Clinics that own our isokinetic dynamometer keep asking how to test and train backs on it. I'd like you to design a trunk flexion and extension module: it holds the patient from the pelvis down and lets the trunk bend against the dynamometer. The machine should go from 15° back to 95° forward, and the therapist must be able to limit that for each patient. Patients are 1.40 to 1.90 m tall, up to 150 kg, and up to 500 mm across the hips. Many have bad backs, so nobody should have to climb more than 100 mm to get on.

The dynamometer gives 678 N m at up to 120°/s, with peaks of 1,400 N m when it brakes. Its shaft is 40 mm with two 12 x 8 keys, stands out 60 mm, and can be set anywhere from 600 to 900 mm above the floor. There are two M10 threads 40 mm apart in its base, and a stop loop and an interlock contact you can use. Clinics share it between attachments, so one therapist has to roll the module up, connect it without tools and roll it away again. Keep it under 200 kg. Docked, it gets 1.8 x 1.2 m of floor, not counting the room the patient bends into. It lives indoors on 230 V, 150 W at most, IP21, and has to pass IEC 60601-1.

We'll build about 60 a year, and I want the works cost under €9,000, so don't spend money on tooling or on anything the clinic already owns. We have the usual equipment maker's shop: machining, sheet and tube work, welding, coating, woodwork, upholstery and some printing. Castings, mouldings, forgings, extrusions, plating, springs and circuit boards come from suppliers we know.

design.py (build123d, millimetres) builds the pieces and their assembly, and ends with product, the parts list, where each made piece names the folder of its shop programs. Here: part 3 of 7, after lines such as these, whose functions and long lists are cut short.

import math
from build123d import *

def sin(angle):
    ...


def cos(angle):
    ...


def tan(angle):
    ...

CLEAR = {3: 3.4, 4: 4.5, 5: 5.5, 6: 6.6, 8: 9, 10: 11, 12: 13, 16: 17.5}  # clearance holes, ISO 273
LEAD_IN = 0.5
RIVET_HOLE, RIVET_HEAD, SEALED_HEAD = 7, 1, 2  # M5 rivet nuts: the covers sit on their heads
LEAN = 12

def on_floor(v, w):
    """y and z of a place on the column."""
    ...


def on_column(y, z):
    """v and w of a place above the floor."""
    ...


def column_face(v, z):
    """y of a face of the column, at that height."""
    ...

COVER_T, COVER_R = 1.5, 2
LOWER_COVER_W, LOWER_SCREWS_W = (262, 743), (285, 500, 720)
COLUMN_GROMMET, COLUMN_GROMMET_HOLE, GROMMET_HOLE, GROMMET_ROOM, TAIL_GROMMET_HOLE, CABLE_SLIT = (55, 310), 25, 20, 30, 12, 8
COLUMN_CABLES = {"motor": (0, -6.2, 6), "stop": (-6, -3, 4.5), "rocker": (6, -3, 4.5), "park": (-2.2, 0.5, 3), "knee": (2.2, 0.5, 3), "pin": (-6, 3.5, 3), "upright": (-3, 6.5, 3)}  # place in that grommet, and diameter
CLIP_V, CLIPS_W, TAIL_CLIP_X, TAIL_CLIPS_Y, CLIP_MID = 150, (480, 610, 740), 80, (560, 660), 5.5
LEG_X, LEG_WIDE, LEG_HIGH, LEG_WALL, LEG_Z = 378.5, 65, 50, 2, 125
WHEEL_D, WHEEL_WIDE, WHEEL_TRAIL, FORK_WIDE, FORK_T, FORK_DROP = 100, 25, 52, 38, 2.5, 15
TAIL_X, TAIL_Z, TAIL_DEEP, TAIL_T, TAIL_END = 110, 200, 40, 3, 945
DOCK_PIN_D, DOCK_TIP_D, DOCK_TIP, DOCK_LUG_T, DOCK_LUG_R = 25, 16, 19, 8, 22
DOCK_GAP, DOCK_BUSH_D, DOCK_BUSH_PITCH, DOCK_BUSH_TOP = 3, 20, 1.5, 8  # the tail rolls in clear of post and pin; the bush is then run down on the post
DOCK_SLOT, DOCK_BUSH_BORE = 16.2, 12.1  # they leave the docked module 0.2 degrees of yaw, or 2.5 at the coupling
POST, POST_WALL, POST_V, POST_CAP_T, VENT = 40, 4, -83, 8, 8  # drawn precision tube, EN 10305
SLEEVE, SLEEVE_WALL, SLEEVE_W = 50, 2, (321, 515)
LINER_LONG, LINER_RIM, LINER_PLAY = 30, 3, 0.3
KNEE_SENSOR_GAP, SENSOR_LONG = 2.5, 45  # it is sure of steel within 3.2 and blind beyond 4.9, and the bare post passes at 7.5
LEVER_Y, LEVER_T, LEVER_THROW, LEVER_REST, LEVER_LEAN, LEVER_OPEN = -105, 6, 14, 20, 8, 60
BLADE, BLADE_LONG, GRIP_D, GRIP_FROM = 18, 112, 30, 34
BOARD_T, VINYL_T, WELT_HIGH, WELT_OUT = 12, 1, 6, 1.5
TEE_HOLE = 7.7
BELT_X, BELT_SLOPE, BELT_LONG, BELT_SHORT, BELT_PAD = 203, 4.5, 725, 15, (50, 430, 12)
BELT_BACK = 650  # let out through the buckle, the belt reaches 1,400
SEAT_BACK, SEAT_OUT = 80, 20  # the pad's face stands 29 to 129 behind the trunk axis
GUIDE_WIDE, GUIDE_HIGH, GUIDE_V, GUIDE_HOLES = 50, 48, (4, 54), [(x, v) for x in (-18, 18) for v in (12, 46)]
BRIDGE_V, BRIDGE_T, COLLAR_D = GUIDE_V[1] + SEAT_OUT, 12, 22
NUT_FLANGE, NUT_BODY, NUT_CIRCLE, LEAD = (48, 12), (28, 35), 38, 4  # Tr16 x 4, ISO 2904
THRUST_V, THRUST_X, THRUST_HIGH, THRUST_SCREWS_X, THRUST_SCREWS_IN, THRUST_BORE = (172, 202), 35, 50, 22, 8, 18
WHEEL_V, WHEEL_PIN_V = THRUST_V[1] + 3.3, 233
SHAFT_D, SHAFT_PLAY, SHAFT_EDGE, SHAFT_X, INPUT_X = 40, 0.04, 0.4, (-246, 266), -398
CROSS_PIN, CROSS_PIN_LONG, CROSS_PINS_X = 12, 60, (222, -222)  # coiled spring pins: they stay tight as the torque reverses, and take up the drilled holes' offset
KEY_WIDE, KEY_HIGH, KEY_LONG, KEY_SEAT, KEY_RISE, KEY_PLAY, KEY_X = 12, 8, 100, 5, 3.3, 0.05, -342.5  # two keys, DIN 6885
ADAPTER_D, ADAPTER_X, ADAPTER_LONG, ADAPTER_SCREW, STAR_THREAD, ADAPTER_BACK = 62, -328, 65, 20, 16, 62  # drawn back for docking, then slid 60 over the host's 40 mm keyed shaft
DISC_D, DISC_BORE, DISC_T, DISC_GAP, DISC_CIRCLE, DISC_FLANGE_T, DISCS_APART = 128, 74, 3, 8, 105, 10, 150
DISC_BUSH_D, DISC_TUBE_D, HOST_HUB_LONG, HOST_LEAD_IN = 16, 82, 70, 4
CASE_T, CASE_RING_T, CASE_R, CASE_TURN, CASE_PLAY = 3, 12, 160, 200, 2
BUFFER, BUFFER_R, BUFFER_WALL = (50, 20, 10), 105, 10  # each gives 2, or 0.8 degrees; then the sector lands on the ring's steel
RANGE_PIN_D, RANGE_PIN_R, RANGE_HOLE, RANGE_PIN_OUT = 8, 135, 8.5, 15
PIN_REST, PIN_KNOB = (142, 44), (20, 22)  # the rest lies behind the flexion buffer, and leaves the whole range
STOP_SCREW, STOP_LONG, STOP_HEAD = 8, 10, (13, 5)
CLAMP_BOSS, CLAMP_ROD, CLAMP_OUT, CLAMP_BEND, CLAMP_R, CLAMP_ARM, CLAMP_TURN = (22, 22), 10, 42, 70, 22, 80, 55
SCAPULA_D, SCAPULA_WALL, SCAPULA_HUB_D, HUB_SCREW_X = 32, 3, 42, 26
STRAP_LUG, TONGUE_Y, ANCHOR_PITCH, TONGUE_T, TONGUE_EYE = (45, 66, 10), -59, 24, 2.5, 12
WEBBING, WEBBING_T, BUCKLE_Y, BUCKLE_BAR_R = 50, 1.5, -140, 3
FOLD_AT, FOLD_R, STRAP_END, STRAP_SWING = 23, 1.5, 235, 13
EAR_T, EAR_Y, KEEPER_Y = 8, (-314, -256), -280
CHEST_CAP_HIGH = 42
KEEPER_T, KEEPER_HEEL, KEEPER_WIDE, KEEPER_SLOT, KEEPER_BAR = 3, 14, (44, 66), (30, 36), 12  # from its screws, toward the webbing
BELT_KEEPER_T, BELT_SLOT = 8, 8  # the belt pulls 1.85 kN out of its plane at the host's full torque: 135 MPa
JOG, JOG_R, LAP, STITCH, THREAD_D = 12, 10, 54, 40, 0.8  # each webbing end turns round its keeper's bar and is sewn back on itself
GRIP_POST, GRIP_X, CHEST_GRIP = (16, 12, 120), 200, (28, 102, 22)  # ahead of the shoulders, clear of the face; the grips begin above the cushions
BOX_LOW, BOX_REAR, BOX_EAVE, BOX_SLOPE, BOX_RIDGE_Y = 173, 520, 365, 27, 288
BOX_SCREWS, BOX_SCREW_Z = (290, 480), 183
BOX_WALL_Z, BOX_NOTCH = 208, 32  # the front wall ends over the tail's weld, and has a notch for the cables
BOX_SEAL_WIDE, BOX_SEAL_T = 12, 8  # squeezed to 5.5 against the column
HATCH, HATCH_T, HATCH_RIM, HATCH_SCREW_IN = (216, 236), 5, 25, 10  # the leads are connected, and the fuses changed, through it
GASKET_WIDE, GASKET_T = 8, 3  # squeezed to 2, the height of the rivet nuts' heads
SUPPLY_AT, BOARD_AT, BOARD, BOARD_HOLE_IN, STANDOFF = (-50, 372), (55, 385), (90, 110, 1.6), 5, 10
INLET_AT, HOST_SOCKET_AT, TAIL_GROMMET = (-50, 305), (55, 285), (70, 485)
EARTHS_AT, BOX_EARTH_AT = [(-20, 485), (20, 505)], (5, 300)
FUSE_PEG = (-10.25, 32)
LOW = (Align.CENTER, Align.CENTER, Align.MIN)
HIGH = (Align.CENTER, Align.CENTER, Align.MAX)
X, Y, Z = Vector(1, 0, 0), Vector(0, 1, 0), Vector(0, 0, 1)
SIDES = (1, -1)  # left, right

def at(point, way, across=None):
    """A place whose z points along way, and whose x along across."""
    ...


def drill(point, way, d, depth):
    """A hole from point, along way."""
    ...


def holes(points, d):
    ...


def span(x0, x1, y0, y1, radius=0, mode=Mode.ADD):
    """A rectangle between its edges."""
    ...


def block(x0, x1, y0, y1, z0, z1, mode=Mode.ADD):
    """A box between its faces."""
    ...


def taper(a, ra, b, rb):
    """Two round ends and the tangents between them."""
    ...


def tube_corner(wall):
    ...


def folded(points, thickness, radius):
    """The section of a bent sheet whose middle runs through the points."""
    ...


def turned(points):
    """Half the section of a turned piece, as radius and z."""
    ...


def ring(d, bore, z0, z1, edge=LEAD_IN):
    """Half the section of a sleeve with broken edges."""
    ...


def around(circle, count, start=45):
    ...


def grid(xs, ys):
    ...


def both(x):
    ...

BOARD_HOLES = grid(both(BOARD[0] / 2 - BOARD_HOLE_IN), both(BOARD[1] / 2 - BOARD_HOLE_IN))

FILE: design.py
def make_chest_ear():
    with BuildPart() as ear:
        with BuildSketch():
            span(*EAR_Y, -WEBBING / 2 - 3, WEBBING / 2 + 3, 4)
            holes(grid([KEEPER_Y], both(ANCHOR_PITCH / 2)), 6)
        extrude(amount=EAR_T)
    return ear.part


def make_chest_cap():
    """It covers the ear's weld, ahead of the keeper."""
    with BuildPart() as cap:
        with BuildSketch():
            span(EAR_Y[0], KEEPER_Y - KEEPER_HEEL - 0.5, -CHEST_CAP_HIGH / 2, CHEST_CAP_HIGH / 2, 3)
        extrude(amount=KEEPER_T)
    return cap.part


def make_grip_post():
    """It stands on the chest bar, so that it comes no nearer the thigh pads than the bar."""
    return make_sleeve(*GRIP_POST)


def make_strap_keeper(thickness=KEEPER_T, slot=KEEPER_SLOT):
    """Its screws lie on x = 0, and clamp steel on steel; the webbing goes through its slot and round its bar."""
    end = KEEPER_SLOT[1] + KEEPER_BAR
    half = [(-KEEPER_HEEL, KEEPER_WIDE[0] / 2), (KEEPER_SLOT[0] - 10, KEEPER_WIDE[1] / 2), (end, KEEPER_WIDE[1] / 2)]
    with BuildPart() as keeper:
        with BuildSketch() as outline:
            Polygon(*[(x, -y) for x, y in half], *reversed(half), align=None)
            fillet(outline.vertices(), 5)
            span(*slot, -WEBBING / 2 - 1.5, WEBBING / 2 + 1.5, 1.5, Mode.SUBTRACT)
            holes(grid([0], both(ANCHOR_PITCH / 2)), CLEAR[6])
        extrude(amount=thickness)
    return keeper.part


def make_belt_keeper():
    return make_strap_keeper(BELT_KEEPER_T, (KEEPER_SLOT[1] - BELT_SLOT, KEEPER_SLOT[1]))


LOOP_R = BUCKLE_BAR_R + WEBBING_T / 2
STRAP_LONG = BUCKLE_Y - KEEPER_Y - KEEPER_SLOT[1]
EYE_R, LAY = (KEEPER_T + WEBBING_T) / 2, WEBBING_T + 0.05
JOG_AT = KEEPER_BAR + 4
EYE_LONG = JOG_AT + JOG + LAP
FOLD_SLANT = (90 + STRAP_SWING) / 2  # of the fold, against the strap


def webbing_eye(bar=KEEPER_T):
    """The middle of a webbing's end: from the origin it turns round a keeper's bar of that thickness, and comes back along x on the -y side."""
    r, across = EYE_R, bar + WEBBING_T
    with BuildLine() as eye:
        if bar > KEEPER_T:
            CenterArc((0, -r), r, 90, 90)
            Line((-r, -r), (-r, r - across))
            CenterArc((0, r - across), r, 180, 90)
        else:
            CenterArc((0, -r), r, 90, 180)
        FilletPolyline((0, -across), (JOG_AT, -across), (JOG_AT + JOG, -LAY), (EYE_LONG, -LAY), radius=JOG_R)
    return eye.line


def make_chest_strap_left():
    """One length of webbing: it turns round the buckle's bar at the origin, and its free end folds over and hangs down. Let out, it reaches chests 170 to 330 deep."""
    eye, bow = Pos(-STRAP_LONG, -LOOP_R) * webbing_eye(), FOLD_R + WEBBING_T / 2
    along, into = Vector(-cos(FOLD_SLANT), 0, sin(FOLD_SLANT)), Vector(-sin(FOLD_SLANT), 0, -cos(FOLD_SLANT))
    crease, lead = Vector(-FOLD_AT, LOOP_R, 0), 2 * math.pi * bow / tan(FOLD_SLANT)
    with BuildPart() as strap:
        with BuildSketch():
            with BuildLine():
                add(eye)
                Line((-STRAP_LONG, -LOOP_R), (0, -LOOP_R))
                ThreePointArc((0, -LOOP_R), (LOOP_R, 0), (0, LOOP_R))
                Line((0, LOOP_R), (-WEBBING, LOOP_R))
            trace(line_width=WEBBING_T)
        extrude(amount=WEBBING / 2, both=True)
        with Locations(at(crease, into, along)):
            Box(4 * WEBBING, 2 * WEBBING_T, WEBBING, align=LOW, mode=Mode.SUBTRACT)
        with BuildSketch(Plane(at(crease, into, along))) as section:
            Rectangle(WEBBING / sin(FOLD_SLANT), WEBBING_T)
        turn = Plane(origin=crease + Y * bow, x_dir=-Y, z_dir=along) * Helix(lead, lead / 2, bow, lefthand=(-Y).cross(into).dot(along) < 0)
        sweep(section.sketch, turn, is_frenet=True)
        with BuildSketch(Plane(origin=crease + Y * 2 * bow + along * lead / 2, x_dir=(sin(STRAP_SWING), 0, cos(STRAP_SWING)), z_dir=Y)):
            slant = WEBBING / 2 / tan(FOLD_SLANT)
            Polygon((slant, -WEBBING / 2), (STRAP_END, -WEBBING / 2), (STRAP_END, WEBBING / 2), (-slant, WEBBING / 2), align=None)
        extrude(amount=WEBBING_T / 2, both=True)
    return strap.part


def make_chest_strap_right():
    with BuildPart() as strap:
        mirror(make_chest_strap_left(), Plane.XY)
    return strap.part


BELT_KNEE = EYE_LONG + 6
BELT_TURN = LEAN + BELT_SLOPE
BELT_EYE = Location((BELT_KNEE * sin(BELT_TURN), BELT_KNEE * cos(BELT_TURN)), -90 - BELT_TURN)


def make_pelvic_belt():
    """It hangs along -y from the knee at the origin, turns round the buckle's bar and comes back up; +x is rearward."""
    eye = BELT_EYE * webbing_eye(BELT_KEEPER_T)
    with BuildPart() as belt:
        with BuildSketch():
            with BuildLine():
                add(eye)
                FilletPolyline(BELT_EYE.position, (0, 0), (0, -BELT_LONG), radius=20)
                ThreePointArc((0, -BELT_LONG), (LOOP_R, -BELT_LONG - LOOP_R), (2 * LOOP_R, -BELT_LONG))
                FilletPolyline((2 * LOOP_R, -BELT_LONG), (2 * LOOP_R, 20 - BELT_LONG), (LAY, 40 - BELT_LONG), (LAY, BELT_BACK - BELT_LONG), radius=20)
            trace(line_width=WEBBING_T)
        extrude(amount=WEBBING / 2, both=True)
    return belt.part


def make_belt_foam():
    with BuildPart() as foam:
        with BuildSketch():
            RectangleRounded(BELT_PAD[0] - 2 * VINYL_T - 8, BELT_PAD[1] - 2 * VINYL_T - 8, 4)
        extrude(amount=BELT_PAD[2] - 2)
    return foam.part


def make_belt_filling(skin=0):
    with BuildPart() as filling:
        with BuildSketch():
            RectangleRounded(*[size - 2 * (VINYL_T - skin) for size in BELT_PAD[:2]], 7 + skin)
        extrude(amount=BELT_PAD[2] - 2 + skin)
        fillet(filling.edges().group_by(Axis.Z)[-1], 4 + skin)
    return filling.part


def make_belt_cover():
    with BuildPart() as cover:
        add(make_belt_filling(VINYL_T))
        add(make_belt_filling(), mode=Mode.SUBTRACT)
    return cover.part


# ---------------------------------------------------------------- electrics box

BOX_X = TAIL_X + RIVET_HEAD
BOX_RIDGE = (BOX_RIDGE_Y, BOX_EAVE + (BOX_REAR - BOX_RIDGE_Y) * tan(BOX_SLOPE))
BOX_V, BOX_TOP_W = on_column(*BOX_RIDGE)  # its front wall leans with the column
BOX_FRONT = at((0, *on_floor(BOX_V, 0)), (0, -cos(LEAN), sin(LEAN)), X)
ROOF = at((0, (BOX_RIDGE_Y + BOX_REAR) / 2, (BOX_RIDGE[1] + BOX_EAVE) / 2), (0, sin(BOX_SLOPE), cos(BOX_SLOPE)), X)
HATCH_SCREWS = [point for point in grid(*[(0, *both(size / 2 - HATCH_SCREW_IN)) for size in HATCH]) if any(point)]


def make_box_side():
    """The box has no vents: the supply loses 12 W while the lift runs, which its 0.2 m2 of aluminium shed at 12 degrees over the room."""
    foot = (column_face(BOX_V, BOX_LOW), BOX_LOW)
    with BuildPart() as side:
        with BuildSketch():
            Polygon(foot, (BOX_REAR, BOX_LOW), (BOX_REAR, BOX_EAVE), BOX_RIDGE, align=None)
            holes(grid(BOX_SCREWS, [BOX_SCREW_Z]), CLEAR[5])
        extrude(amount=COVER_T)
    return side.part


def make_box_roof():
    """Front wall, roof and rear wall are one sheet."""
    half = COVER_T / 2
    ridge = on_floor(BOX_V + half, BOX_TOP_W - half / tan((90 + LEAN - BOX_SLOPE) / 2))
    points = [(column_face(BOX_V + half, BOX_WALL_Z), BOX_WALL_Z), ridge, (BOX_REAR - half, BOX_EAVE + half * tan(BOX_SLOPE) - half / cos(BOX_SLOPE)), (BOX_REAR - half, TAIL_Z + 0.5)]
    with BuildPart() as roof:
        extrude(Plane.YZ * folded(points, COVER_T, COVER_R), BOX_X, both=True)
        with BuildSketch(Plane.XZ.offset(-BOX_REAR)):
            with Locations(INLET_AT):
                RectangleRounded(27.5, 47.5, 1)  # IEC 60320 C14 with fuses and switch
                with Locations((20, 0), (-20, 0)):
                    Circle(CLEAR[3] / 2)
            with Locations(HOST_SOCKET_AT):
                Circle(16.2 / 2)  # GX16
            with Locations(BOX_EARTH_AT):
                Circle(4 / 2)
        extrude(amount=COVER_T, mode=Mode.SUBTRACT)
        with BuildSketch(BOX_FRONT):
            span(COLUMN_GROMMET[0] - BOX_NOTCH / 2, COLUMN_GROMMET[0] + BOX_NOTCH / 2, 0, COLUMN_GROMMET[1] + BOX_NOTCH / 2, BOX_NOTCH / 4)
        extrude(amount=-COVER_T, mode=Mode.SUBTRACT)
        with BuildSketch(ROOF):
            RectangleRounded(*[size - 2 * HATCH_RIM for size in HATCH], 10)
            with Locations(*HATCH_SCREWS):
                Circle(RIVET_HOLE / 2)
        extrude(amount=-COVER_T, mode=Mode.SUBTRACT)
    return roof.part


def make_box_hatch():
    with BuildPart() as hatch:
        with BuildSketch():
            RectangleRounded(*HATCH, 8)
            holes(HATCH_SCREWS, CLEAR[5])
        extrude(amount=HATCH_T)
    return hatch.part


def make_hatch_gasket():
    """It lies between the opening and the screws."""
    with BuildPart() as gasket:
        with BuildSketch():
            RectangleRounded(*[size - 2 * (HATCH_RIM - GASKET_WIDE) for size in HATCH], 10 + GASKET_WIDE)
            RectangleRounded(*[size - 2 * HATCH_RIM for size in HATCH], 10, mode=Mode.SUBTRACT)
        extrude(amount=GASKET_T)
    return gasket.part


def make_box_seal():
    """It shuts the gap between box and column, along the ridge and down both sides."""
    with BuildPart() as seal:
        with BuildSketch():
            span(-BOX_X, BOX_X, LOWER_COVER_W[0], BOX_TOP_W)
            span(BOX_SEAL_WIDE - BOX_X, BOX_X - BOX_SEAL_WIDE, 0, BOX_TOP_W - BOX_SEAL_WIDE, 6, Mode.SUBTRACT)
        extrude(amount=BOX_SEAL_T)
    return seal.part


def make_relay_board():
    with BuildPart() as board:
        with BuildSketch():
            Rectangle(*BOARD[:2])
            holes(BOARD_HOLES, 3.2)
            holes([FUSE_PEG], 2.7)
        extrude(amount=BOARD[2])
    return board.part


# ---------------------------------------------------------------- standard parts

PITCH = {3: 0.5, 4: 0.7, 5: 0.8, 6: 1, 8: 1.25, 10: 1.5, 12: 1.75, 16: 2}
HEX_KEY = {3: 2.5, 4: 3, 5: 4, 6: 5, 8: 6, 10: 8, 12: 10, 16: 14}
SMALL_KEY = {3: 2, 4: 2.5, 5: 3, 6: 4, 8: 5, 10: 6}
SPANNER = {3: 5.5, 4: 7, 5: 8, 6: 10, 8: 13, 10: 16, 12: 18, 16: 24}


def hexagon(across_flats, z):
    with BuildSketch(Plane.XY.offset(z)) as sketch:
        RegularPolygon(across_flats / 2, 6, major_radius=False)
    return sketch.sketch


def shank(d, long):
    return [(0, -long), (d / 2 - 0.4, -long), (d / 2, 0.4 - long)]


def make_cap_screw(d, long):  # ISO 4762
    r = {3: 5.5, 4: 7, 5: 8.5, 6: 10, 8: 13, 10: 16, 12: 18}[d] / 2
    with BuildPart() as screw:
        revolve(turned([*shank(d, long), (d / 2, 0), (r, 0), (r, 0.9 * d), (r - 0.1 * d, d), (0, d)]), Axis.Z)
        extrude(hexagon(HEX_KEY[d], d), -0.55 * d, mode=Mode.SUBTRACT)
    return screw.part


def make_stop_screw():  # DIN 7984
    r, high = STOP_HEAD[0] / 2, STOP_HEAD[1]
    with BuildPart() as screw:
        revolve(turned([*shank(STOP_SCREW, STOP_LONG), (STOP_SCREW / 2, 0), (r, 0), (r, high - LEAD_IN), (r - LEAD_IN, high), (0, high)]), Axis.Z)
        extrude(hexagon(SMALL_KEY[STOP_SCREW], high), -0.75 * high, mode=Mode.SUBTRACT)
    return screw.part


def make_button_screw(d, long):  # ISO 7380
    r, high = {3: 5.7, 4: 7.6, 5: 9.5, 6: 10.5, 8: 14, 10: 17.5}[d] / 2, 0.55 * d
    with BuildPart() as screw:
        with BuildSketch(Plane.XZ):
            with BuildLine():
                Polyline((0.42 * d, high), (0, high), *shank(d, long), (d / 2, 0), (r, 0), (r, 0.15 * high))
                RadiusArc((0.42 * d, high), (r, 0.15 * high), 1.1 * r)
            make_face()
        revolve(axis=Axis.Z)
        extrude(hexagon(SMALL_KEY[d], high), -0.35 * d, mode=Mode.SUBTRACT)
    return screw.part


def make_sunk_screw(d, long):  # ISO 10642
    r = 1.12 * d
    with BuildPart() as screw:
        revolve(turned([*shank(d, long), (d / 2, d / 2 - r), (r, 0), (0, 0)]), Axis.Z)
        extrude(hexagon(SMALL_KEY[d], 0), -0.37 * d, mode=Mode.SUBTRACT)
    return screw.part


def make_bolt(d, long):  # ISO 4017
    with BuildPart() as bolt:
        revolve(turned([*shank(d, long), (d / 2, 0), (0, 0)]), Axis.Z)
        extrude(hexagon(SPANNER[d], 0), 0.63 * d)
    return bolt.part


def make_set_screw(d, long):  # ISO 4026
    with BuildPart() as screw:
        revolve(turned([*shank(d, long), (d / 2, 0), (0, 0)]), Axis.Z)
        extrude(hexagon(d / 2, 0), -d / 2, mode=Mode.SUBTRACT)
    return screw.part


def make_tapping_screw(long):  # ISO 7049 ST3.9
    with BuildPart() as screw:
        revolve(turned([(0, -long), (0.8, -long), (1.95, 2.5 - long), (1.95, 0), (3.75, 0), (3.75, 1.6), (2.5, 2.8), (0, 2.8)]), Axis.Z)
        with Locations((0, 0, 2.8)):
            Box(4, 0.8, 3, mode=Mode.SUBTRACT)
            Box(0.8, 4, 3, mode=Mode.SUBTRACT)
    return screw.part


def make_nut(d, high, collar=0, across_flats=None):
    flats = across_flats or SPANNER[d]
    with BuildPart() as nut:
        extrude(hexagon(flats, 0), high)
        if collar:
            Cylinder(flats * 0.44, high + collar, align=LOW)
        drill((0, 0, 0), Z, d, high + collar)
    return nut.part


def make_sleeve(d, bore, long):
    with BuildPart() as sleeve:
        Cylinder(d / 2, long, align=LOW)
        if bore:
            drill((0, 0, 0), Z, bore, long)
    return sleeve.part


def make_shoulder_screw(d, long, thread, thread_long, head, head_high):  # ISO 7379
    with BuildPart() as screw:
        revolve(turned([*shank(thread, thread_long), (thread / 2, 0), (d / 2 - 0.01, 0), (d / 2 - 0.01, long), (head / 2, long), (head / 2, long + head_high - 1), (head / 2 - 1, long + head_high), (0, long + head_high)]), Axis.Z)
        extrude(hexagon(d / 2, long + head_high), -0.6 * head_high, mode=Mode.SUBTRACT)
    return screw.part


def make_dowel(d, long):  # ISO 2338, ISO 8734
    with BuildPart() as dowel:
        revolve(ring(d, 0, 0, long, d / 10), Axis.Z)
    return dowel.part


def make_spring_pin():  # ISO 8748, as it sits in its hole
    with BuildPart() as pin:
        revolve(ring(CROSS_PIN + 0.04, CROSS_PIN - 7, 0, CROSS_PIN_LONG, 1), Axis.Z)
    return pin.part


def make_shaft_key():  # DIN 6885 A
    with BuildPart() as key:
        with BuildSketch():
            SlotOverall(KEY_LONG, KEY_WIDE + 0.02)
        extrude(amount=KEY_HIGH)
    return key.part


RANGE_PIN_LONG = 2 * CASE_T + CASE_RING_T - 0.5


def make_range_pin():
    r = RANGE_PIN_D / 2
    with BuildPart() as pin:
        revolve(turned([*shank(RANGE_PIN_D, RANGE_PIN_LONG), (r, 0), (8, 0), (8, 4), (5, 6), (5, 11), (8, 13), (8, 16), (0, 16)]), Axis.Z)
    return pin.part

def make_flexion_pin():
    """A magnet in its knob holds it on the cheek, which presses the switch beside the magnet."""
    r, knob, high = RANGE_PIN_D / 2, PIN_KNOB[0] / 2, PIN_KNOB[1]
    with BuildPart() as pin:
        revolve(turned([*shank(RANGE_PIN_D, RANGE_PIN_LONG), (r, 0), (knob, 0), (knob, high - 8), (knob - 2, high - 6), (knob - 2, high - 4), (knob, high - 2), (knob, high), (0, high)]), Axis.Z)
    return pin.part


def disc_flange(bore):
    """Its disc pack lies under z = 0. It holds three of the pack's bolts, and lets the other three pass."""
    with BuildPart() as flange:
        Cylinder(DISC_D / 2, DISC_FLANGE_T, align=LOW)
        drill((0, 0, 0), Z, bore, DISC_FLANGE_T)
        for point in around(DISC_CIRCLE, 3, 90):
            drill((*point, 0), Z, DISC_BUSH_D + 1, DISC_FLANGE_T)
        for point in around(DISC_CIRCLE, 3, 30):  # the bolts' heads only
            extrude(Pos(*point) * hexagon(SPANNER[8], DISC_FLANGE_T), 6)
    return flange.part


def keyways(long):
    """Two, 12 x 8, DIN 6885."""
    way, reach = (KEY_WIDE + KEY_PLAY) / 2, SHAFT_D / 2 + KEY_RISE
    block(-reach, reach, -way, way, -long, long, Mode.SUBTRACT)


def make_input_adapter():
    """The coupling's inner hub slides on the input hub's keys; a hand screw holds it in or out."""
    flange = Location((0, 0, ADAPTER_LONG), (180, 0, 0)) * disc_flange(ADAPTER_D - 4)
    with BuildPart() as hub:
        revolve(ring(ADAPTER_D, SHAFT_D, 0, ADAPTER_LONG, 1), Axis.Z)
        add(flange)
        keyways(ADAPTER_LONG)
        drill((0, ADAPTER_D / 2, ADAPTER_SCREW), -Y, 8, ADAPTER_D / 2)
    return hub.part


def make_disc_pack():
    with BuildPart() as pack:
        with Locations((0, 0, DISC_GAP / 2)):
            Cylinder(DISC_D / 2 - 1, DISC_T)
            Cylinder(DISC_BORE / 2, DISC_T, mode=Mode.SUBTRACT)
        with Locations(*around(DISC_CIRCLE, 6, 30)):
            Cylinder(DISC_BUSH_D / 2, DISC_GAP, align=LOW)
    return pack.part


def make_coupling_spacer():
    long, flange = DISCS_APART - DISC_GAP, disc_flange(DISC_BORE)
    with BuildPart() as spacer:
        Cylinder(DISC_TUBE_D / 2, long, align=LOW)
        drill((0, 0, 0), Z, DISC_BORE, long)
        add([flange, Location((0, 0, long), (180, 0, 0)) * flange])
    return spacer.part


def make_host_hub():
    """It is turned round, into the spacer; the cone in its mouth finds the host's shaft."""
    r, bore, foot, flange = ADAPTER_D / 2, SHAFT_D / 2, DISC_FLANGE_T - HOST_HUB_LONG, disc_flange(ADAPTER_D - 4)
    with BuildPart() as hub:
        revolve(turned([(bore, foot), (r, foot), (r, DISC_FLANGE_T), (bore + HOST_LEAD_IN, DISC_FLANGE_T), (bore, DISC_FLANGE_T - HOST_LEAD_IN)]), Axis.Z)
        add(flange)
        keyways(HOST_HUB_LONG)
    return hub.part


def make_end_buffer():
    with BuildPart() as buffer:
        Box(*BUFFER)
    return buffer.part


def make_star_screw():  # DIN 6336, 32 with M8 x 16
    with BuildPart() as screw:
        revolve(turned([*shank(8, STAR_THREAD), (4, 0), (7, 0), (7, 10), (16, 12), (16, 18), (14, 20), (0, 20)]), Axis.Z)
        with PolarLocations(18, 7):
            Cylinder(4.5, 20, align=LOW, mode=Mode.SUBTRACT)
    return screw.part


def make_sleeve_liner():
    inside = SLEEVE - 2 * SLEEVE_WALL + 0.06  # its ribs are drawn pressed flat
    with BuildPart() as liner:
        with BuildSketch():
            RectangleRounded(SLEEVE, SLEEVE, tube_corner(SLEEVE_WALL))
        extrude(amount=LINER_RIM)
        with BuildSketch():
            RectangleRounded(inside, inside, SLEEVE_WALL)
        extrude(amount=-LINER_LONG)
        with BuildSketch():
            RectangleRounded(POST + LINER_PLAY, POST + LINER_PLAY, tube_corner(POST_WALL))
        extrude(amount=LINER_LONG, both=True, mode=Mode.SUBTRACT)
    return liner.part


def make_docking_bush():
    r, bore, foot = DOCK_BUSH_D / 2, DOCK_BUSH_BORE / 2, -DOCK_LUG_T - DOCK_GAP
    with BuildPart() as bush:
        revolve(turned([(bore, foot), (r - 1, foot), (r, foot + 1), (r, DOCK_GAP), (15, DOCK_GAP), (15, DOCK_BUSH_TOP), (bore, DOCK_BUSH_TOP)]), Axis.Z)
    return bush.part


def make_stitching():
    """A box and a cross, where the thread lies on the webbing."""
    with BuildPart() as seam:
        with BuildSketch():
            Rectangle(STITCH, STITCH)
            Rectangle(STITCH - 2 * THREAD_D, STITCH - 2 * THREAD_D, mode=Mode.SUBTRACT)
            for turn in both(45):
                Rectangle((STITCH - THREAD_D) / cos(45), THREAD_D, rotation=turn)
        extrude(amount=THREAD_D / 2)
    return seam.part


def make_tube_plug(wide, high, wall):
    with BuildPart() as plug:
        with BuildSketch():
            RectangleRounded(wide, high, tube_corner(wall))
        extrude(amount=4)
        chamfer(plug.edges().group_by(Axis.Z)[-1], 1.5)
        with BuildSketch():
            RectangleRounded(wide - 2 * wall + 0.06, high - 2 * wall + 0.06, wall)  # its fins, 0.5 proud, are drawn pressed flat
            RectangleRounded(wide - 2 * wall - 4, high - 2 * wall - 4, wall, mode=Mode.SUBTRACT)
        extrude(amount=-12)
    return plug.part


def make_round_plug():
    r = SCAPULA_D / 2
    with BuildPart() as plug:
        revolve(turned([(0, 0), (r - SCAPULA_WALL - 2, 0), (r - SCAPULA_WALL - 2, -12), (r - SCAPULA_WALL - 0.5, -12), (r - SCAPULA_WALL + 0.2, -10), (r - SCAPULA_WALL + 0.2, 0), (r + 0.5, 0), (r + 0.5, 2.5), (r - 1, 4), (0, 4)]), Axis.Z)
    return plug.part


WHEEL_AT = (WHEEL_TRAIL, 0, WHEEL_D / 2 - LEG_Z)


def make_castor_head():
    under = -FORK_DROP - FORK_T - 0.2
    with BuildPart() as head:
        revolve(turned([(0, 25), (5, 25), (6, 24), (6, 0), (13, 0), (13, -5), (21, -7), (24, -10), (24, 0.2 - FORK_DROP), (6, 0.2 - FORK_DROP), (6, under), (9, under), (9, under - 2), (0, under - 2)]), Axis.Z)
    return head.part


def make_castor_fork():
    """A pressed hood over the wheel, with the lock's pedal behind it."""
    axle, inner, hood = WHEEL_AT[::2], FORK_WIDE / 2 - FORK_T, LEG_Z - WHEEL_D / 2 - FORK_DROP
    lip = (axle[0] + hood * cos(30), axle[1] + hood * sin(30))
    with BuildPart() as fork:
        with BuildSketch(Plane.XZ):
            with BuildLine():
                Line(lip, (76, -48))
                RadiusArc((76, -48), (63, -60), -14)
                Line((63, -60), (62, -77))
                RadiusArc((62, -77), (45, -83), 10)
                Polyline((45, -83), (-24, -33), (-24, -FORK_DROP), (axle[0], -FORK_DROP))
                RadiusArc((axle[0], -FORK_DROP), lip, hood)
            make_face()
        extrude(amount=FORK_WIDE / 2, both=True)
        with BuildSketch(Plane.XZ):
            with Locations(axle):
                Circle(hood - FORK_T)
            span(-25, axle[0], -LEG_Z, -FORK_DROP - FORK_T)
        extrude(amount=inner, both=True, mode=Mode.SUBTRACT)
        extrude(Plane.XZ * folded([(99, -39), (120, -53), (134, -46)], 3, 4), inner - 1, both=True)
        with Locations(at(WHEEL_AT, Y)):
            Cylinder(4, FORK_WIDE)
        for s in SIDES:
            extrude(Plane(at((axle[0], 0, axle[1]), s * Y)) * hexagon(13, FORK_WIDE / 2), 4)
        drill((0, 0, -FORK_DROP), -Z, 12.2, FORK_T)
    return fork.part


def make_castor_wheel():
    r, half, hub = WHEEL_D / 2, WHEEL_WIDE / 2, FORK_WIDE / 2 - FORK_T - 0.2
    with BuildPart() as wheel:
        with BuildSketch(Plane.XY) as section:
            Polygon(*[(x, s * y) for s in SIDES for x, y in [(4.1, hub), (10, hub), (32, half - 1), (33, half - 4), (39, half - 4), (40, half), (r, half)][::s]], align=None)
            fillet(section.vertices().group_by(Axis.X)[-1], 7)
        revolve(axis=Axis.Y)
    return wheel.part


def make_levelling_foot(high):
    with BuildPart() as foot:
        revolve(turned([(0, 0), (20, 0), (20, 6), (9, 14), (6, 14), (6, high), (0, high)]), Axis.Z)
        extrude(hexagon(14, 14), 6)
    return foot.part


def make_buffer(d, high, stud, long, tip=None):
    with BuildPart() as buffer:
        revolve(turned([*shank(stud, long), (stud / 2, 0), (d / 2, 0), (d / 2, 3 if tip else high - 2), ((tip or d - 4) / 2, high), (0, high)]), Axis.Z)
    return buffer.part


def make_docking_screw():
    with BuildPart() as screw:
        revolve(turned([(0, -35), (3, -35), (6, -30), (6, 0), (11, 0), (11, 4), (14, 8), (14, 64), (11, 72), (6, 75), (0, 75)]), Axis.Z)
    return screw.part


def make_lever_grip():
    with BuildPart() as grip:
        Cylinder(GRIP_D / 2, BLADE_LONG - GRIP_FROM + 8, align=LOW)
        fillet(grip.edges().filter_by(GeomType.CIRCLE), 5)
        Box(LEVER_T - 0.4, BLADE - 0.4, BLADE_LONG - GRIP_FROM, align=LOW, mode=Mode.SUBTRACT)
    return grip.part


def make_chest_grip():
    """Its closed end covers the post's."""
    d, long, up = CHEST_GRIP
    with BuildPart() as grip:
        Cylinder(d / 2, long, align=LOW)
        fillet(grip.edges().filter_by(GeomType.CIRCLE), 4)
        drill((0, 0, 0), Z, GRIP_POST[0] - 0.04, GRIP_POST[2] - up)
    return grip.part


def make_ball_knob():  # DIN 319, 32 with M10
    with BuildPart() as knob:
        with Locations((0, 0, 13)):
            Sphere(16)
        split(bisect_by=Plane.XY)
        drill((0, 0, 0), Z, CLAMP_ROD, 15)
    return knob.part


def make_flanged_bush():
    with BuildPart() as bush:
        revolve(turned([(6.03, 3), (12, 3), (12, 0), (9, 0), (9, -12), (6.03, -12)]), Axis.Z)
    return bush.part


SCREW_V = (GUIDE_V[1] - NUT_BODY[1] - 4, BRIDGE_V + SEAT_BACK, THRUST_V[0] - 3, WHEEL_PIN_V + 15)  # tip, collar, journal, end


def make_lead_screw():
    tip, collar, journal, end = SCREW_V
    with BuildPart() as screw:
        revolve(turned([(0, tip), (7, tip), (8, tip + 1), (8, collar), (COLLAR_D / 2, collar), (COLLAR_D / 2, journal), (6, journal), (6, end - 1), (5, end), (0, end)]), Axis.Z)
        drill((6, 0, WHEEL_PIN_V), -X, 4, 12)
    return screw.part


def make_lead_nut():
    with BuildPart() as nut:
        Cylinder(NUT_FLANGE[0] / 2, NUT_FLANGE[1], align=LOW)
        Cylinder(NUT_BODY[0] / 2, NUT_BODY[1], align=LOW)
        drill((0, 0, 0), Z, 16.1, NUT_BODY[1])
        for point in around(NUT_CIRCLE, 4):
            drill((*point, 0), Z, CLEAR[5], NUT_FLANGE[1])
    return nut.part


def make_handwheel():
    with BuildPart() as wheel:
        revolve(turned([(6, 0), (14, 0), (14, 40), (40, 46), (40, 52), (14, 48), (0, 48), (0, 44), (6, 44)]), Axis.Z)
        with Locations((0, 0, 50)):
            Torus(43, 7)
        with Locations((0, 41, 52)):
            Cylinder(8, 50, align=LOW)
        drill((14, 0, WHEEL_PIN_V - WHEEL_V), -X, 4, 28)
    return wheel.part


def make_buckle():
    """Its webbing bar is the z axis, and a sprung, toothed cam pinches the webbing on it; its two claws hook behind a tongue's front bar."""
    half = WEBBING / 2 + 1
    with BuildPart() as buckle:
        Cylinder(BUCKLE_BAR_R, 2 * half)
        with Locations((BUCKLE_BAR_R + WEBBING_T + 4 - 0.2, 0, 0)):
            Cylinder(4, 2 * half)
        block(18, 70, 2, 4.5, -half, half)
        for s in SIDES:
            block(-8, 46, -5, 4.5, s * half, s * (half + 2.5))
            block(56, 60, -3, 2, s * 7, s * 15)
            block(52, 60, -3, -0.7, s * 7, s * 15)
    return buckle.part


def make_buckle_lever():
    with BuildPart() as lever:
        with BuildSketch(Plane.XZ.offset(-4.5)):
            span(30, 68, -21, 21, 6)
        extrude(amount=-4)
    return lever.part


def make_standoff():
    with BuildPart() as standoff:
        extrude(hexagon(5.5, 0), STANDOFF)
        Cylinder(1.5, 6, align=HIGH)
        drill((0, 0, STANDOFF), -Z, 3, 6)
    return standoff.part


def make_grommet(hole, bore, panel):
    """Its cone is pushed through the panel, and catches behind it."""
    r, b = hole / 2, bore / 2
    with BuildPart() as grommet:
        revolve(turned([(b, 2), (r + 2, 2), (r + 2.5, 0), (r + 0.1, 0), (r + 0.1, -panel), (r + 0.8, -panel), (r - 0.5, -panel - 3), (b, -panel - 3)]), Axis.Z)
    return grommet.part


def make_column_grommet():
    """It closes round each cable."""
    plain = make_grommet(COLUMN_GROMMET_HOLE, 0, COVER_T)
    with BuildPart() as grommet:
        add(plain)
        for x, w, d in COLUMN_CABLES.values():
            with Locations((x, -w)):
                Cylinder(d / 2, COLUMN_GROMMET_HOLE, mode=Mode.SUBTRACT)
    return grommet.part


def make_rivet_nut(head=RIVET_HEAD, closed=False):
    """As it is set, with its neck swollen into the hole."""
    r = RIVET_HOLE / 2 + 0.02
    foot = [(r, -12.5), (0, -12.5), (0, -11.5), (2.5, -11.5)] if closed else [(r, -9.8), (2.5, -9.8)]
    with BuildPart() as nut:  # without the collar that folds out behind the sheet
        revolve(turned([(2.8, head), (5, head), (5, 0), (r, 0), *foot, (2.5, -4.3), (2.8, -4.3)]), Axis.Z)
    return nut.part


def make_cable_clip():
    with BuildPart() as clip:
        Box(25, 25, 2, align=LOW)
        Box(23, 8, CLIP_MID + 4.5, align=LOW)
        block(-10, 10, -4, 4, 2, CLIP_MID + 3.2, Mode.SUBTRACT)
    return clip.part


def make_earth_lug():
    with BuildPart() as lug:
        with BuildSketch():
            taper((0, 0), 4, (9, 0), 2)
            holes([(0, 0)], 4.3)
        extrude(amount=0.8)
        block(8, 18, -2, 2, 0, 4)
    return lug.part


def make_proximity_sensor():
    with BuildPart() as sensor:
        Cylinder(6, SENSOR_LONG, align=HIGH)
    return sensor.part


def make_tee_nut():
    with BuildPart() as nut:
        revolve(turned([(3, 1.3), (9.5, 1.3), (9.5, 0), (TEE_HOLE / 2, 0), (TEE_HOLE / 2, -7.7), (3, -7.7)]), Axis.Z)  # without its four prongs
    return nut.part


ROD_END_D = 16  # bore in the ball (H7)
ROD_END_TH = 16  # thread
ROD_END_PITCH = 2  # thread pitch
ROD_END_B = 21  # ball width
ROD_END_C = 15  # eye width
ROD_END_HEAD = 42  # eye diameter
ROD_END_BALL = 28.58  # ball diameter
ROD_END_H = 66  # ball's centre to the end of the stud
ROD_END_TL = 40  # thread length


def make_rod_end_body():
    with BuildPart() as body:
        with Locations(Location((0, 0, 0), (90, 0, 0))):
            Cylinder(ROD_END_HEAD / 2, ROD_END_C)
        fillet(body.edges().filter_by(GeomType.CIRCLE), ROD_END_C * 0.15)
        with BuildSketch(Plane.XZ):  # half of the neck and stud, turned about z
            with BuildLine():
                Polyline((0, -ROD_END_BALL / 4 - ROD_END_HEAD / 4), (ROD_END_TH * 0.58, -ROD_END_BALL / 4 - ROD_END_HEAD / 4), (ROD_END_TH * 0.56, -ROD_END_HEAD / 2 - ROD_END_PITCH), (ROD_END_TH / 2, ROD_END_TL - ROD_END_H), (ROD_END_TH / 2, ROD_END_PITCH - ROD_END_H), (ROD_END_TH / 2 - ROD_END_PITCH * 0.7, -ROD_END_H), (0, -ROD_END_H), close=True)
            make_face()
        revolve(axis=Axis.Z)
        with Locations(Location((0, ROD_END_C / 2, 0), (90, 0, 0)), Location((0, -ROD_END_C / 2, 0), (90, 0, 0))):
            Cylinder(ROD_END_BALL * 0.35 + ROD_END_HEAD * 0.15, ROD_END_C * 0.1, mode=Mode.SUBTRACT)  # the race lies a little below the eye's faces
        Sphere(ROD_END_BALL / 2 + 0.03, mode=Mode.SUBTRACT)
    return body.part


def make_rod_end_ball():
    with BuildPart() as ball:
        Sphere(ROD_END_BALL / 2)
        Box(ROD_END_BALL, ROD_END_B, ROD_END_BALL, mode=Mode.INTERSECT)
        with Locations(Location((0, 0, 0), (90, 0, 0))):
            Cylinder(ROD_END_D / 2, ROD_END_B, mode=Mode.SUBTRACT)
    return ball.part


PROFILE_RAIL_L = 680  # rail length; cut to order
PROFILE_RAIL_WR = 20  # rail width
PROFILE_RAIL_HR = 17.5  # rail height
PROFILE_RAIL_WAIST = 14.6  # rail width between the liners' tracks
PROFILE_RAIL_PITCH = 60  # rail holes' pitch
PROFILE_RAIL_END = 7  # least distance from a rail hole to the rail's end
PROFILE_RAIL_HOLE = 6  # rail's screw hole
PROFILE_RAIL_HEAD = 9.5  # counterbore diameter
PROFILE_RAIL_SINK = 8.5  # counterbore depth
PROFILE_RAIL_H = 30  # height from the rail's underside to the carriage's top
PROFILE_RAIL_GAP = 4.6  # carriage's height above the rail's underside
PROFILE_RAIL_W = 44  # carriage width
PROFILE_RAIL_BODY = 44  # carriage width below the flange; W where it has none
PROFILE_RAIL_FLANGE = 8  # flange thickness
PROFILE_RAIL_LC = 77.5  # carriage length over its end caps
PROFILE_RAIL_LB = 50.5  # length of its body
PROFILE_RAIL_BX = 36  # carriage holes' pitch along the rail
PROFILE_RAIL_BY = 32  # carriage holes' pitch across
PROFILE_RAIL_TH = 5  # carriage holes' thread
PROFILE_RAIL_DEEP = 10  # carriage holes' thread depth


def profile_rail_helper(length, play):  # the rail's section, grown by the play, drawn along x
    w, n, h = PROFILE_RAIL_WR / 2 + play, PROFILE_RAIL_WAIST / 2 + play, PROFILE_RAIL_HR
    with BuildPart() as bar:
        with BuildSketch(Plane.YZ):
            with BuildLine():
                Polyline((0, -play), (w, -play), (w, h * 0.45), (n, h * 0.58), (n, h * 0.68), (w, h * 0.8), (w, h * 0.95 + play), (w - h * 0.05, h + play), (0, h + play), close=True)
            make_face()
            mirror(about=Plane.YZ)
        extrude(amount=length / 2, both=True)
    return bar.part


def make_profile_rail_rail():
    count = int((PROFILE_RAIL_L - 2 * PROFILE_RAIL_END) // PROFILE_RAIL_PITCH) + 1
    with BuildPart() as rail:
        add(profile_rail_helper(PROFILE_RAIL_L, 0))
        with Locations((0, 0, PROFILE_RAIL_HR)):
            with GridLocations(PROFILE_RAIL_PITCH, 1, count, 1):
                CounterBoreHole(PROFILE_RAIL_HOLE / 2, PROFILE_RAIL_HEAD / 2, PROFILE_RAIL_SINK)
    return rail.part


def make_profile_rail_carriage():
    with BuildPart() as carriage:
        with Locations((0, 0, PROFILE_RAIL_H)):
            Box(PROFILE_RAIL_LB, PROFILE_RAIL_BODY, PROFILE_RAIL_H - PROFILE_RAIL_GAP, align=(Align.CENTER, Align.CENTER, Align.MAX))
            Box(PROFILE_RAIL_LB, PROFILE_RAIL_W, PROFILE_RAIL_FLANGE, align=(Align.CENTER, Align.CENTER, Align.MAX))
        chamfer(carriage.edges().filter_by(Axis.X).group_by(Axis.Z)[-1], PROFILE_RAIL_H * 0.02)
        with Locations((0, 0, PROFILE_RAIL_GAP)):  # the plastic end caps, a little smaller than the block
            Box(PROFILE_RAIL_LC, PROFILE_RAIL_BODY * 0.97, (PROFILE_RAIL_H - PROFILE_RAIL_GAP) * 0.95, align=(Align.CENTER, Align.CENTER, Align.MIN))
        with Locations((PROFILE_RAIL_LC / 2 - PROFILE_RAIL_H * 0.04, 0, PROFILE_RAIL_GAP), (PROFILE_RAIL_H * 0.04 - PROFILE_RAIL_LC / 2, 0, PROFILE_RAIL_GAP)):  # the line between cap and end seal
            Box(0.3, PROFILE_RAIL_W, PROFILE_RAIL_H, align=(Align.CENTER, Align.CENTER, Align.MIN), mode=Mode.SUBTRACT)
            Box(0.3, PROFILE_RAIL_BODY * 0.94, (PROFILE_RAIL_H - PROFILE_RAIL_GAP) * 0.92, align=(Align.CENTER, Align.CENTER, Align.MIN))
        add(profile_rail_helper(PROFILE_RAIL_LC, 0.15), mode=Mode.SUBTRACT)
        with Locations((0, 0, PROFILE_RAIL_H - PROFILE_RAIL_DEEP / 2)):
            with GridLocations(PROFILE_RAIL_BX, PROFILE_RAIL_BY, 2, 2):
                Cylinder(PROFILE_RAIL_TH / 2, PROFILE_RAIL_DEEP, mode=Mode.SUBTRACT)
    return carriage.part


LINEAR_ACTUATOR_RET = 470  # pin to pin, drawn in; with the stroke added when out
LINEAR_ACTUATOR_PIN = 12.2  # pin holes
LINEAR_ACTUATOR_LUG = 33  # rear eye's width and thickness
LINEAR_ACTUATOR_SLOT = 8.2  # slot across both eyes for a flat tab, 0 in solid eyes that go inside a fork
LINEAR_ACTUATOR_ROD = 30  # rod diameter, also the front eye's thickness
LINEAR_ACTUATOR_TUBE = 45  # tube diameter
LINEAR_ACTUATOR_MOTOR = 60  # motor diameter
LINEAR_ACTUATOR_OFF = 56  # tube's axis to motor's axis
LINEAR_ACTUATOR_CAN = 105  # motor length above the gearbox
LINEAR_ACTUATOR_GEAR = 45  # gearbox height


def make_linear_actuator_housing():
    low = LINEAR_ACTUATOR_LUG / 2 + 4  # gearbox's underside
    top = LINEAR_ACTUATOR_RET - LINEAR_ACTUATOR_ROD / 2 - LINEAR_ACTUATOR_PIN / 2 - 4
    with BuildPart() as housing:
        with BuildSketch(Plane.XY.offset(low)):
            with Locations((-LINEAR_ACTUATOR_OFF / 2, 0)):
                SlotCenterToCenter(LINEAR_ACTUATOR_OFF, LINEAR_ACTUATOR_MOTOR + 6)
        extrude(amount=LINEAR_ACTUATOR_GEAR)
        fillet(housing.edges().group_by(Axis.Z)[0] + housing.edges().group_by(Axis.Z)[-1], 2.5)
        with BuildSketch(Plane.XY.offset(low + LINEAR_ACTUATOR_GEAR * 0.6)):
            with Locations((-LINEAR_ACTUATOR_OFF / 2, 0)):
                SlotCenterToCenter(LINEAR_ACTUATOR_OFF, LINEAR_ACTUATOR_MOTOR + 7)
                SlotCenterToCenter(LINEAR_ACTUATOR_OFF, LINEAR_ACTUATOR_MOTOR + 5, mode=Mode.SUBTRACT)
        extrude(amount=0.6, mode=Mode.SUBTRACT)  # gearbox joint
        with Locations((0, 0, low / 2 + 1)):
            Box(LINEAR_ACTUATOR_LUG, LINEAR_ACTUATOR_LUG, low + 2)
        with Locations(Location((0, 0, 0), (90, 0, 0))):
            Cylinder(LINEAR_ACTUATOR_LUG / 2, LINEAR_ACTUATOR_LUG)
            Cylinder(LINEAR_ACTUATOR_PIN / 2, 2 * LINEAR_ACTUATOR_LUG, mode=Mode.SUBTRACT)
        if LINEAR_ACTUATOR_SLOT:
            with Locations((0, 0, -2)):
                Box(2 * LINEAR_ACTUATOR_LUG, LINEAR_ACTUATOR_SLOT, LINEAR_ACTUATOR_LUG, mode=Mode.SUBTRACT)
        with Locations((-LINEAR_ACTUATOR_OFF * 0.9, 0, low - 5)):
            Cylinder(5, 12)  # cable gland
            Cylinder(2.5, 30)  # cable, cut short
        with Locations((0, 0, (low + LINEAR_ACTUATOR_GEAR + top) / 2)):
            Cylinder(LINEAR_ACTUATOR_TUBE / 2, top - low - LINEAR_ACTUATOR_GEAR)
        with Locations((0, 0, top - 7)):
            Cylinder(LINEAR_ACTUATOR_TUBE / 2 + 1.5, 14)  # end cap with the wiper
        with Locations((0, 0, low + LINEAR_ACTUATOR_GEAR - 2)):
            Cylinder(LINEAR_ACTUATOR_ROD / 2 + 0.15, LINEAR_ACTUATOR_RET, align=(Align.CENTER, Align.CENTER, Align.MIN), mode=Mode.SUBTRACT)
    return housing.part


def make_linear_actuator_motor():
    with BuildPart() as motor:
        with Locations((-LINEAR_ACTUATOR_OFF, 0, LINEAR_ACTUATOR_LUG / 2 + 4 + LINEAR_ACTUATOR_GEAR)):
            Cylinder(LINEAR_ACTUATOR_MOTOR / 2 - 2, LINEAR_ACTUATOR_CAN, align=(Align.CENTER, Align.CENTER, Align.MIN))
            fillet(motor.edges().group_by(Axis.Z)[-1], 3)
    return motor.part


def make_linear_actuator_rod():
    with BuildPart() as rod:
        with Locations((0, 0, LINEAR_ACTUATOR_RET + LINEAR_ACTUATOR_ROD / 2)):
            Cylinder(LINEAR_ACTUATOR_ROD / 2, LINEAR_ACTUATOR_RET + LINEAR_ACTUATOR_ROD / 2 - LINEAR_ACTUATOR_LUG / 2 - 4 - LINEAR_ACTUATOR_GEAR, align=(Align.CENTER, Align.CENTER, Align.MAX))
        chamfer(rod.edges().group_by(Axis.Z)[-1], 2)
        with Locations(Location((0, 0, LINEAR_ACTUATOR_RET), (90, 0, 0))):
            Cylinder(LINEAR_ACTUATOR_PIN / 2, 2 * LINEAR_ACTUATOR_ROD, mode=Mode.SUBTRACT)
        if LINEAR_ACTUATOR_SLOT:
            with Locations((0, 0, LINEAR_ACTUATOR_RET + 2)):
                Box(2 * LINEAR_ACTUATOR_ROD, LINEAR_ACTUATOR_SLOT, LINEAR_ACTUATOR_ROD, mode=Mode.SUBTRACT)
    return rod.part


GAS_SPRING_L = 385  # length extended, between the balls' middles
GAS_SPRING_STROKE = 160  # stroke
GAS_SPRING_ROD = 6  # rod diameter
GAS_SPRING_TUBE = 15  # tube diameter
GAS_SPRING_BODY = 190  # tube length
GAS_SPRING_BALL = 8  # ball diameter
GAS_SPRING_RISE = 9  # ball's middle above the bracket
GAS_SPRING_HEAD = 13  # socket's outer diameter
GAS_SPRING_SHANK = 8  # socket's shank diameter
GAS_SPRING_END = 16  # ball's middle to the shank's end
GAS_SPRING_TH = 6  # stud's thread
GAS_SPRING_TL = 10  # length of the stud's thread
GAS_SPRING_HEX = 8  # across the stud's flats


def gas_spring_socket(way):
    """A ball socket whose shank points along way."""
    with BuildPart() as socket:
        with Locations((0, 0, GAS_SPRING_RISE - 0.3 * GAS_SPRING_BALL)):
            Cylinder(GAS_SPRING_HEAD / 2, GAS_SPRING_BALL, align=LOW)
        fillet(socket.faces().sort_by(Axis.Z)[-1].edges(), 0.15 * GAS_SPRING_BALL)
        with Locations(Location((way * 0.4 * GAS_SPRING_HEAD, 0, GAS_SPRING_RISE), (0, 90 * way, 0))):
            Cylinder(GAS_SPRING_SHANK / 2, GAS_SPRING_END - 0.4 * GAS_SPRING_HEAD, align=LOW)
        with Locations((0, 0, GAS_SPRING_RISE)):
            Sphere(GAS_SPRING_BALL / 2 + 0.1, mode=Mode.SUBTRACT)
    return socket.part


def make_gas_spring_stud():
    with BuildPart() as stud:
        extrude(hexagon(GAS_SPRING_HEX, 0), 0.35 * GAS_SPRING_RISE)
        Cylinder(0.27 * GAS_SPRING_BALL, GAS_SPRING_RISE, align=LOW)
        Cylinder(GAS_SPRING_TH / 2, GAS_SPRING_TL, align=HIGH)
        with Locations((0, 0, GAS_SPRING_RISE)):
            Sphere(GAS_SPRING_BALL / 2)
    return stud.part


def make_gas_spring_tube():
    socket = gas_spring_socket(1)
    with BuildPart() as tube:
        with Locations(Location((GAS_SPRING_END, 0, GAS_SPRING_RISE), (0, 90, 0))):
            Cylinder(GAS_SPRING_TUBE / 2, GAS_SPRING_BODY, align=LOW)
        fillet(tube.faces().sort_by(Axis.X)[0].edges(), 0.2 * GAS_SPRING_TUBE)
        fillet(tube.faces().sort_by(Axis.X)[-1].edges(), 0.1 * GAS_SPRING_TUBE)
        drill((GAS_SPRING_END + GAS_SPRING_BODY, 0, GAS_SPRING_RISE), -X, GAS_SPRING_ROD + 0.2, GAS_SPRING_BODY - 6)
        add(socket)
    return tube.part


def make_gas_spring_rod():
    socket = gas_spring_socket(-1)
    with BuildPart() as rod:
        with Locations(Location((-GAS_SPRING_END, 0, GAS_SPRING_RISE), (0, 90, 0))):
            Cylinder(GAS_SPRING_ROD / 2, GAS_SPRING_L - 2 * GAS_SPRING_END - 8 - GAS_SPRING_STROKE, align=HIGH)  # its inner end stops short of the tube's end when pushed in
        add(socket)
    return rod.part


INDEX_PLUNGER_D = 16  # body's thread
INDEX_PLUNGER_PITCH = 1.5  # thread pitch, fine
INDEX_PLUNGER_PIN = 8  # pin diameter, hardened, -0.02 to -0.05
INDEX_PLUNGER_TRAVEL = 8  # the pin stands out by, and draws back by
INDEX_PLUNGER_THREAD = 26  # thread length under the hexagon
INDEX_PLUNGER_AF = 19  # hexagon across flats
INDEX_PLUNGER_HEX = 8  # hexagon height
INDEX_PLUNGER_KNOB = 31  # knob diameter
INDEX_PLUNGER_KNOBH = 29  # knob height


def make_index_plunger_body():
    with BuildPart() as body:
        Cylinder(INDEX_PLUNGER_D / 2, INDEX_PLUNGER_THREAD, align=(Align.CENTER, Align.CENTER, Align.MAX))
        chamfer(body.edges().group_by(Axis.Z)[0], 0.6 * INDEX_PLUNGER_PITCH)
        with BuildSketch():
            RegularPolygon(INDEX_PLUNGER_AF / 2, 6, major_radius=False)
        extrude(amount=INDEX_PLUNGER_HEX)
        Cylinder(INDEX_PLUNGER_PIN / 2 + 0.03, 4 * INDEX_PLUNGER_THREAD, mode=Mode.SUBTRACT)
    return body.part


def make_index_plunger_plunger():
    low, r = INDEX_PLUNGER_HEX + 0.3, INDEX_PLUNGER_KNOB / 2  # the knob's underside
    with BuildPart() as plunger:
        with Locations((0, 0, -INDEX_PLUNGER_THREAD - INDEX_PLUNGER_TRAVEL)):
            Cylinder(INDEX_PLUNGER_PIN / 2, INDEX_PLUNGER_THREAD + INDEX_PLUNGER_TRAVEL + low + 1, align=(Align.CENTER, Align.CENTER, Align.MIN))
        chamfer(plunger.edges().group_by(Axis.Z)[0], 0.08 * INDEX_PLUNGER_PIN)
        with BuildSketch(Plane.XZ):
            with BuildLine():
                neck = Spline((0.62 * r, low), (0.94 * r, low + 0.55 * INDEX_PLUNGER_KNOBH), tangents=((-0.1, 1), (1, 0.9)))
                rim = ThreePointArc(neck @ 1, (r, low + 0.65 * INDEX_PLUNGER_KNOBH), (0.93 * r, low + 0.76 * INDEX_PLUNGER_KNOBH))
                crown = Spline(rim @ 1, (0, low + INDEX_PLUNGER_KNOBH), tangents=((-0.6, 0.5), (-1, 0)))
                Polyline(crown @ 1, (0, low), neck @ 0)
            make_face()
        revolve(axis=Axis.Z)
    return plunger.part


PILLOW_BLOCK_H = 49.2  # shaft height
PILLOW_BLOCK_L = 184  # length of the foot
PILLOW_BLOCK_A = 54  # width of the foot
PILLOW_BLOCK_E = 137  # bolt spacing
PILLOW_BLOCK_HOLE = 17  # bolt slot width
PILLOW_BLOCK_SLOT = 21  # bolt slot length
PILLOW_BLOCK_G = 18  # foot thickness at the bolts
PILLOW_BLOCK_TOP = 98  # height in all
PILLOW_BLOCK_BODY = 35  # width of the housing round the bearing
PILLOW_BLOCK_BORE = 40  # shaft diameter
PILLOW_BLOCK_SEAT = 80  # ball seat of the insert
PILLOW_BLOCK_B = 49.2  # inner ring's length
PILLOW_BLOCK_SHORT = 19  # inner ring from the middle to its short end
PILLOW_BLOCK_BO = 21  # insert's outer ring width
PILLOW_BLOCK_RIM = 51.8  # inner ring's outside
PILLOW_BLOCK_GRUB = 8  # two grub screws, 120 degrees apart
PILLOW_BLOCK_GRUBS = (90, -150)  # their places round the ring
PILLOW_BLOCK_END = 8  # grub screws from the long end


def make_pillow_block_housing():
    hub = PILLOW_BLOCK_TOP - PILLOW_BLOCK_H
    with BuildPart() as housing:
        with BuildSketch():
            RectangleRounded(PILLOW_BLOCK_L, PILLOW_BLOCK_A, 0.3 * PILLOW_BLOCK_A)
        extrude(amount=PILLOW_BLOCK_G)
        fillet(housing.edges().group_by(Axis.Z)[-1], 2)
        with BuildSketch(Plane.XZ):
            with Locations((0, PILLOW_BLOCK_H)):
                Circle(hub)
            Polygon((-1.12 * hub, 0.5 * PILLOW_BLOCK_G), (1.12 * hub, 0.5 * PILLOW_BLOCK_G), (hub, PILLOW_BLOCK_H), (-hub, PILLOW_BLOCK_H), align=None)
        extrude(amount=PILLOW_BLOCK_BODY / 2, both=True)
        split(bisect_by=Plane.XY)  # nothing hangs below the foot
        with Locations(Pos(0, 0, PILLOW_BLOCK_H) * Rot(0, 40, 0)):  # the grease nipple
            Cylinder(3.5, hub + 3, align=(Align.CENTER, Align.CENTER, Align.MIN))
            Cylinder(2.2, hub + 7, align=(Align.CENTER, Align.CENTER, Align.MIN))
        with Locations((0, 0, PILLOW_BLOCK_H)):
            Sphere(PILLOW_BLOCK_SEAT / 2 + 0.2, mode=Mode.SUBTRACT)  # the insert swivels in this seat
        with Locations((0, PILLOW_BLOCK_BODY / 2, PILLOW_BLOCK_H)):
            Box(PILLOW_BLOCK_BO + 0.6, PILLOW_BLOCK_BODY, PILLOW_BLOCK_SEAT + 0.4, mode=Mode.SUBTRACT)  # the insert goes in here, turned on edge
        Box(1.7 * hub, PILLOW_BLOCK_A - 14, 0.6 * PILLOW_BLOCK_G, mode=Mode.SUBTRACT)  # hollow below
        with BuildSketch():
            with Locations((-PILLOW_BLOCK_E / 2, 0), (PILLOW_BLOCK_E / 2, 0)):
                SlotOverall(PILLOW_BLOCK_SLOT, PILLOW_BLOCK_HOLE)
        extrude(amount=PILLOW_BLOCK_G, mode=Mode.SUBTRACT)
    return housing.part


def make_pillow_block_outer_ring():
    with BuildPart() as ring:
        Sphere(PILLOW_BLOCK_SEAT / 2)
        Cylinder(PILLOW_BLOCK_SEAT, PILLOW_BLOCK_BO, mode=Mode.INTERSECT)
        Cylinder(PILLOW_BLOCK_RIM / 2 + 0.05, PILLOW_BLOCK_BO, mode=Mode.SUBTRACT)
        with Locations((0, 0, -PILLOW_BLOCK_BO / 2), (0, 0, PILLOW_BLOCK_BO / 2)):
            Cylinder(0.2 * PILLOW_BLOCK_RIM + 0.3 * PILLOW_BLOCK_SEAT, 2.4, mode=Mode.SUBTRACT)  # the seals lie a little deep
    return Location((0, 0, PILLOW_BLOCK_H), (90, 0, 0)) * ring.part
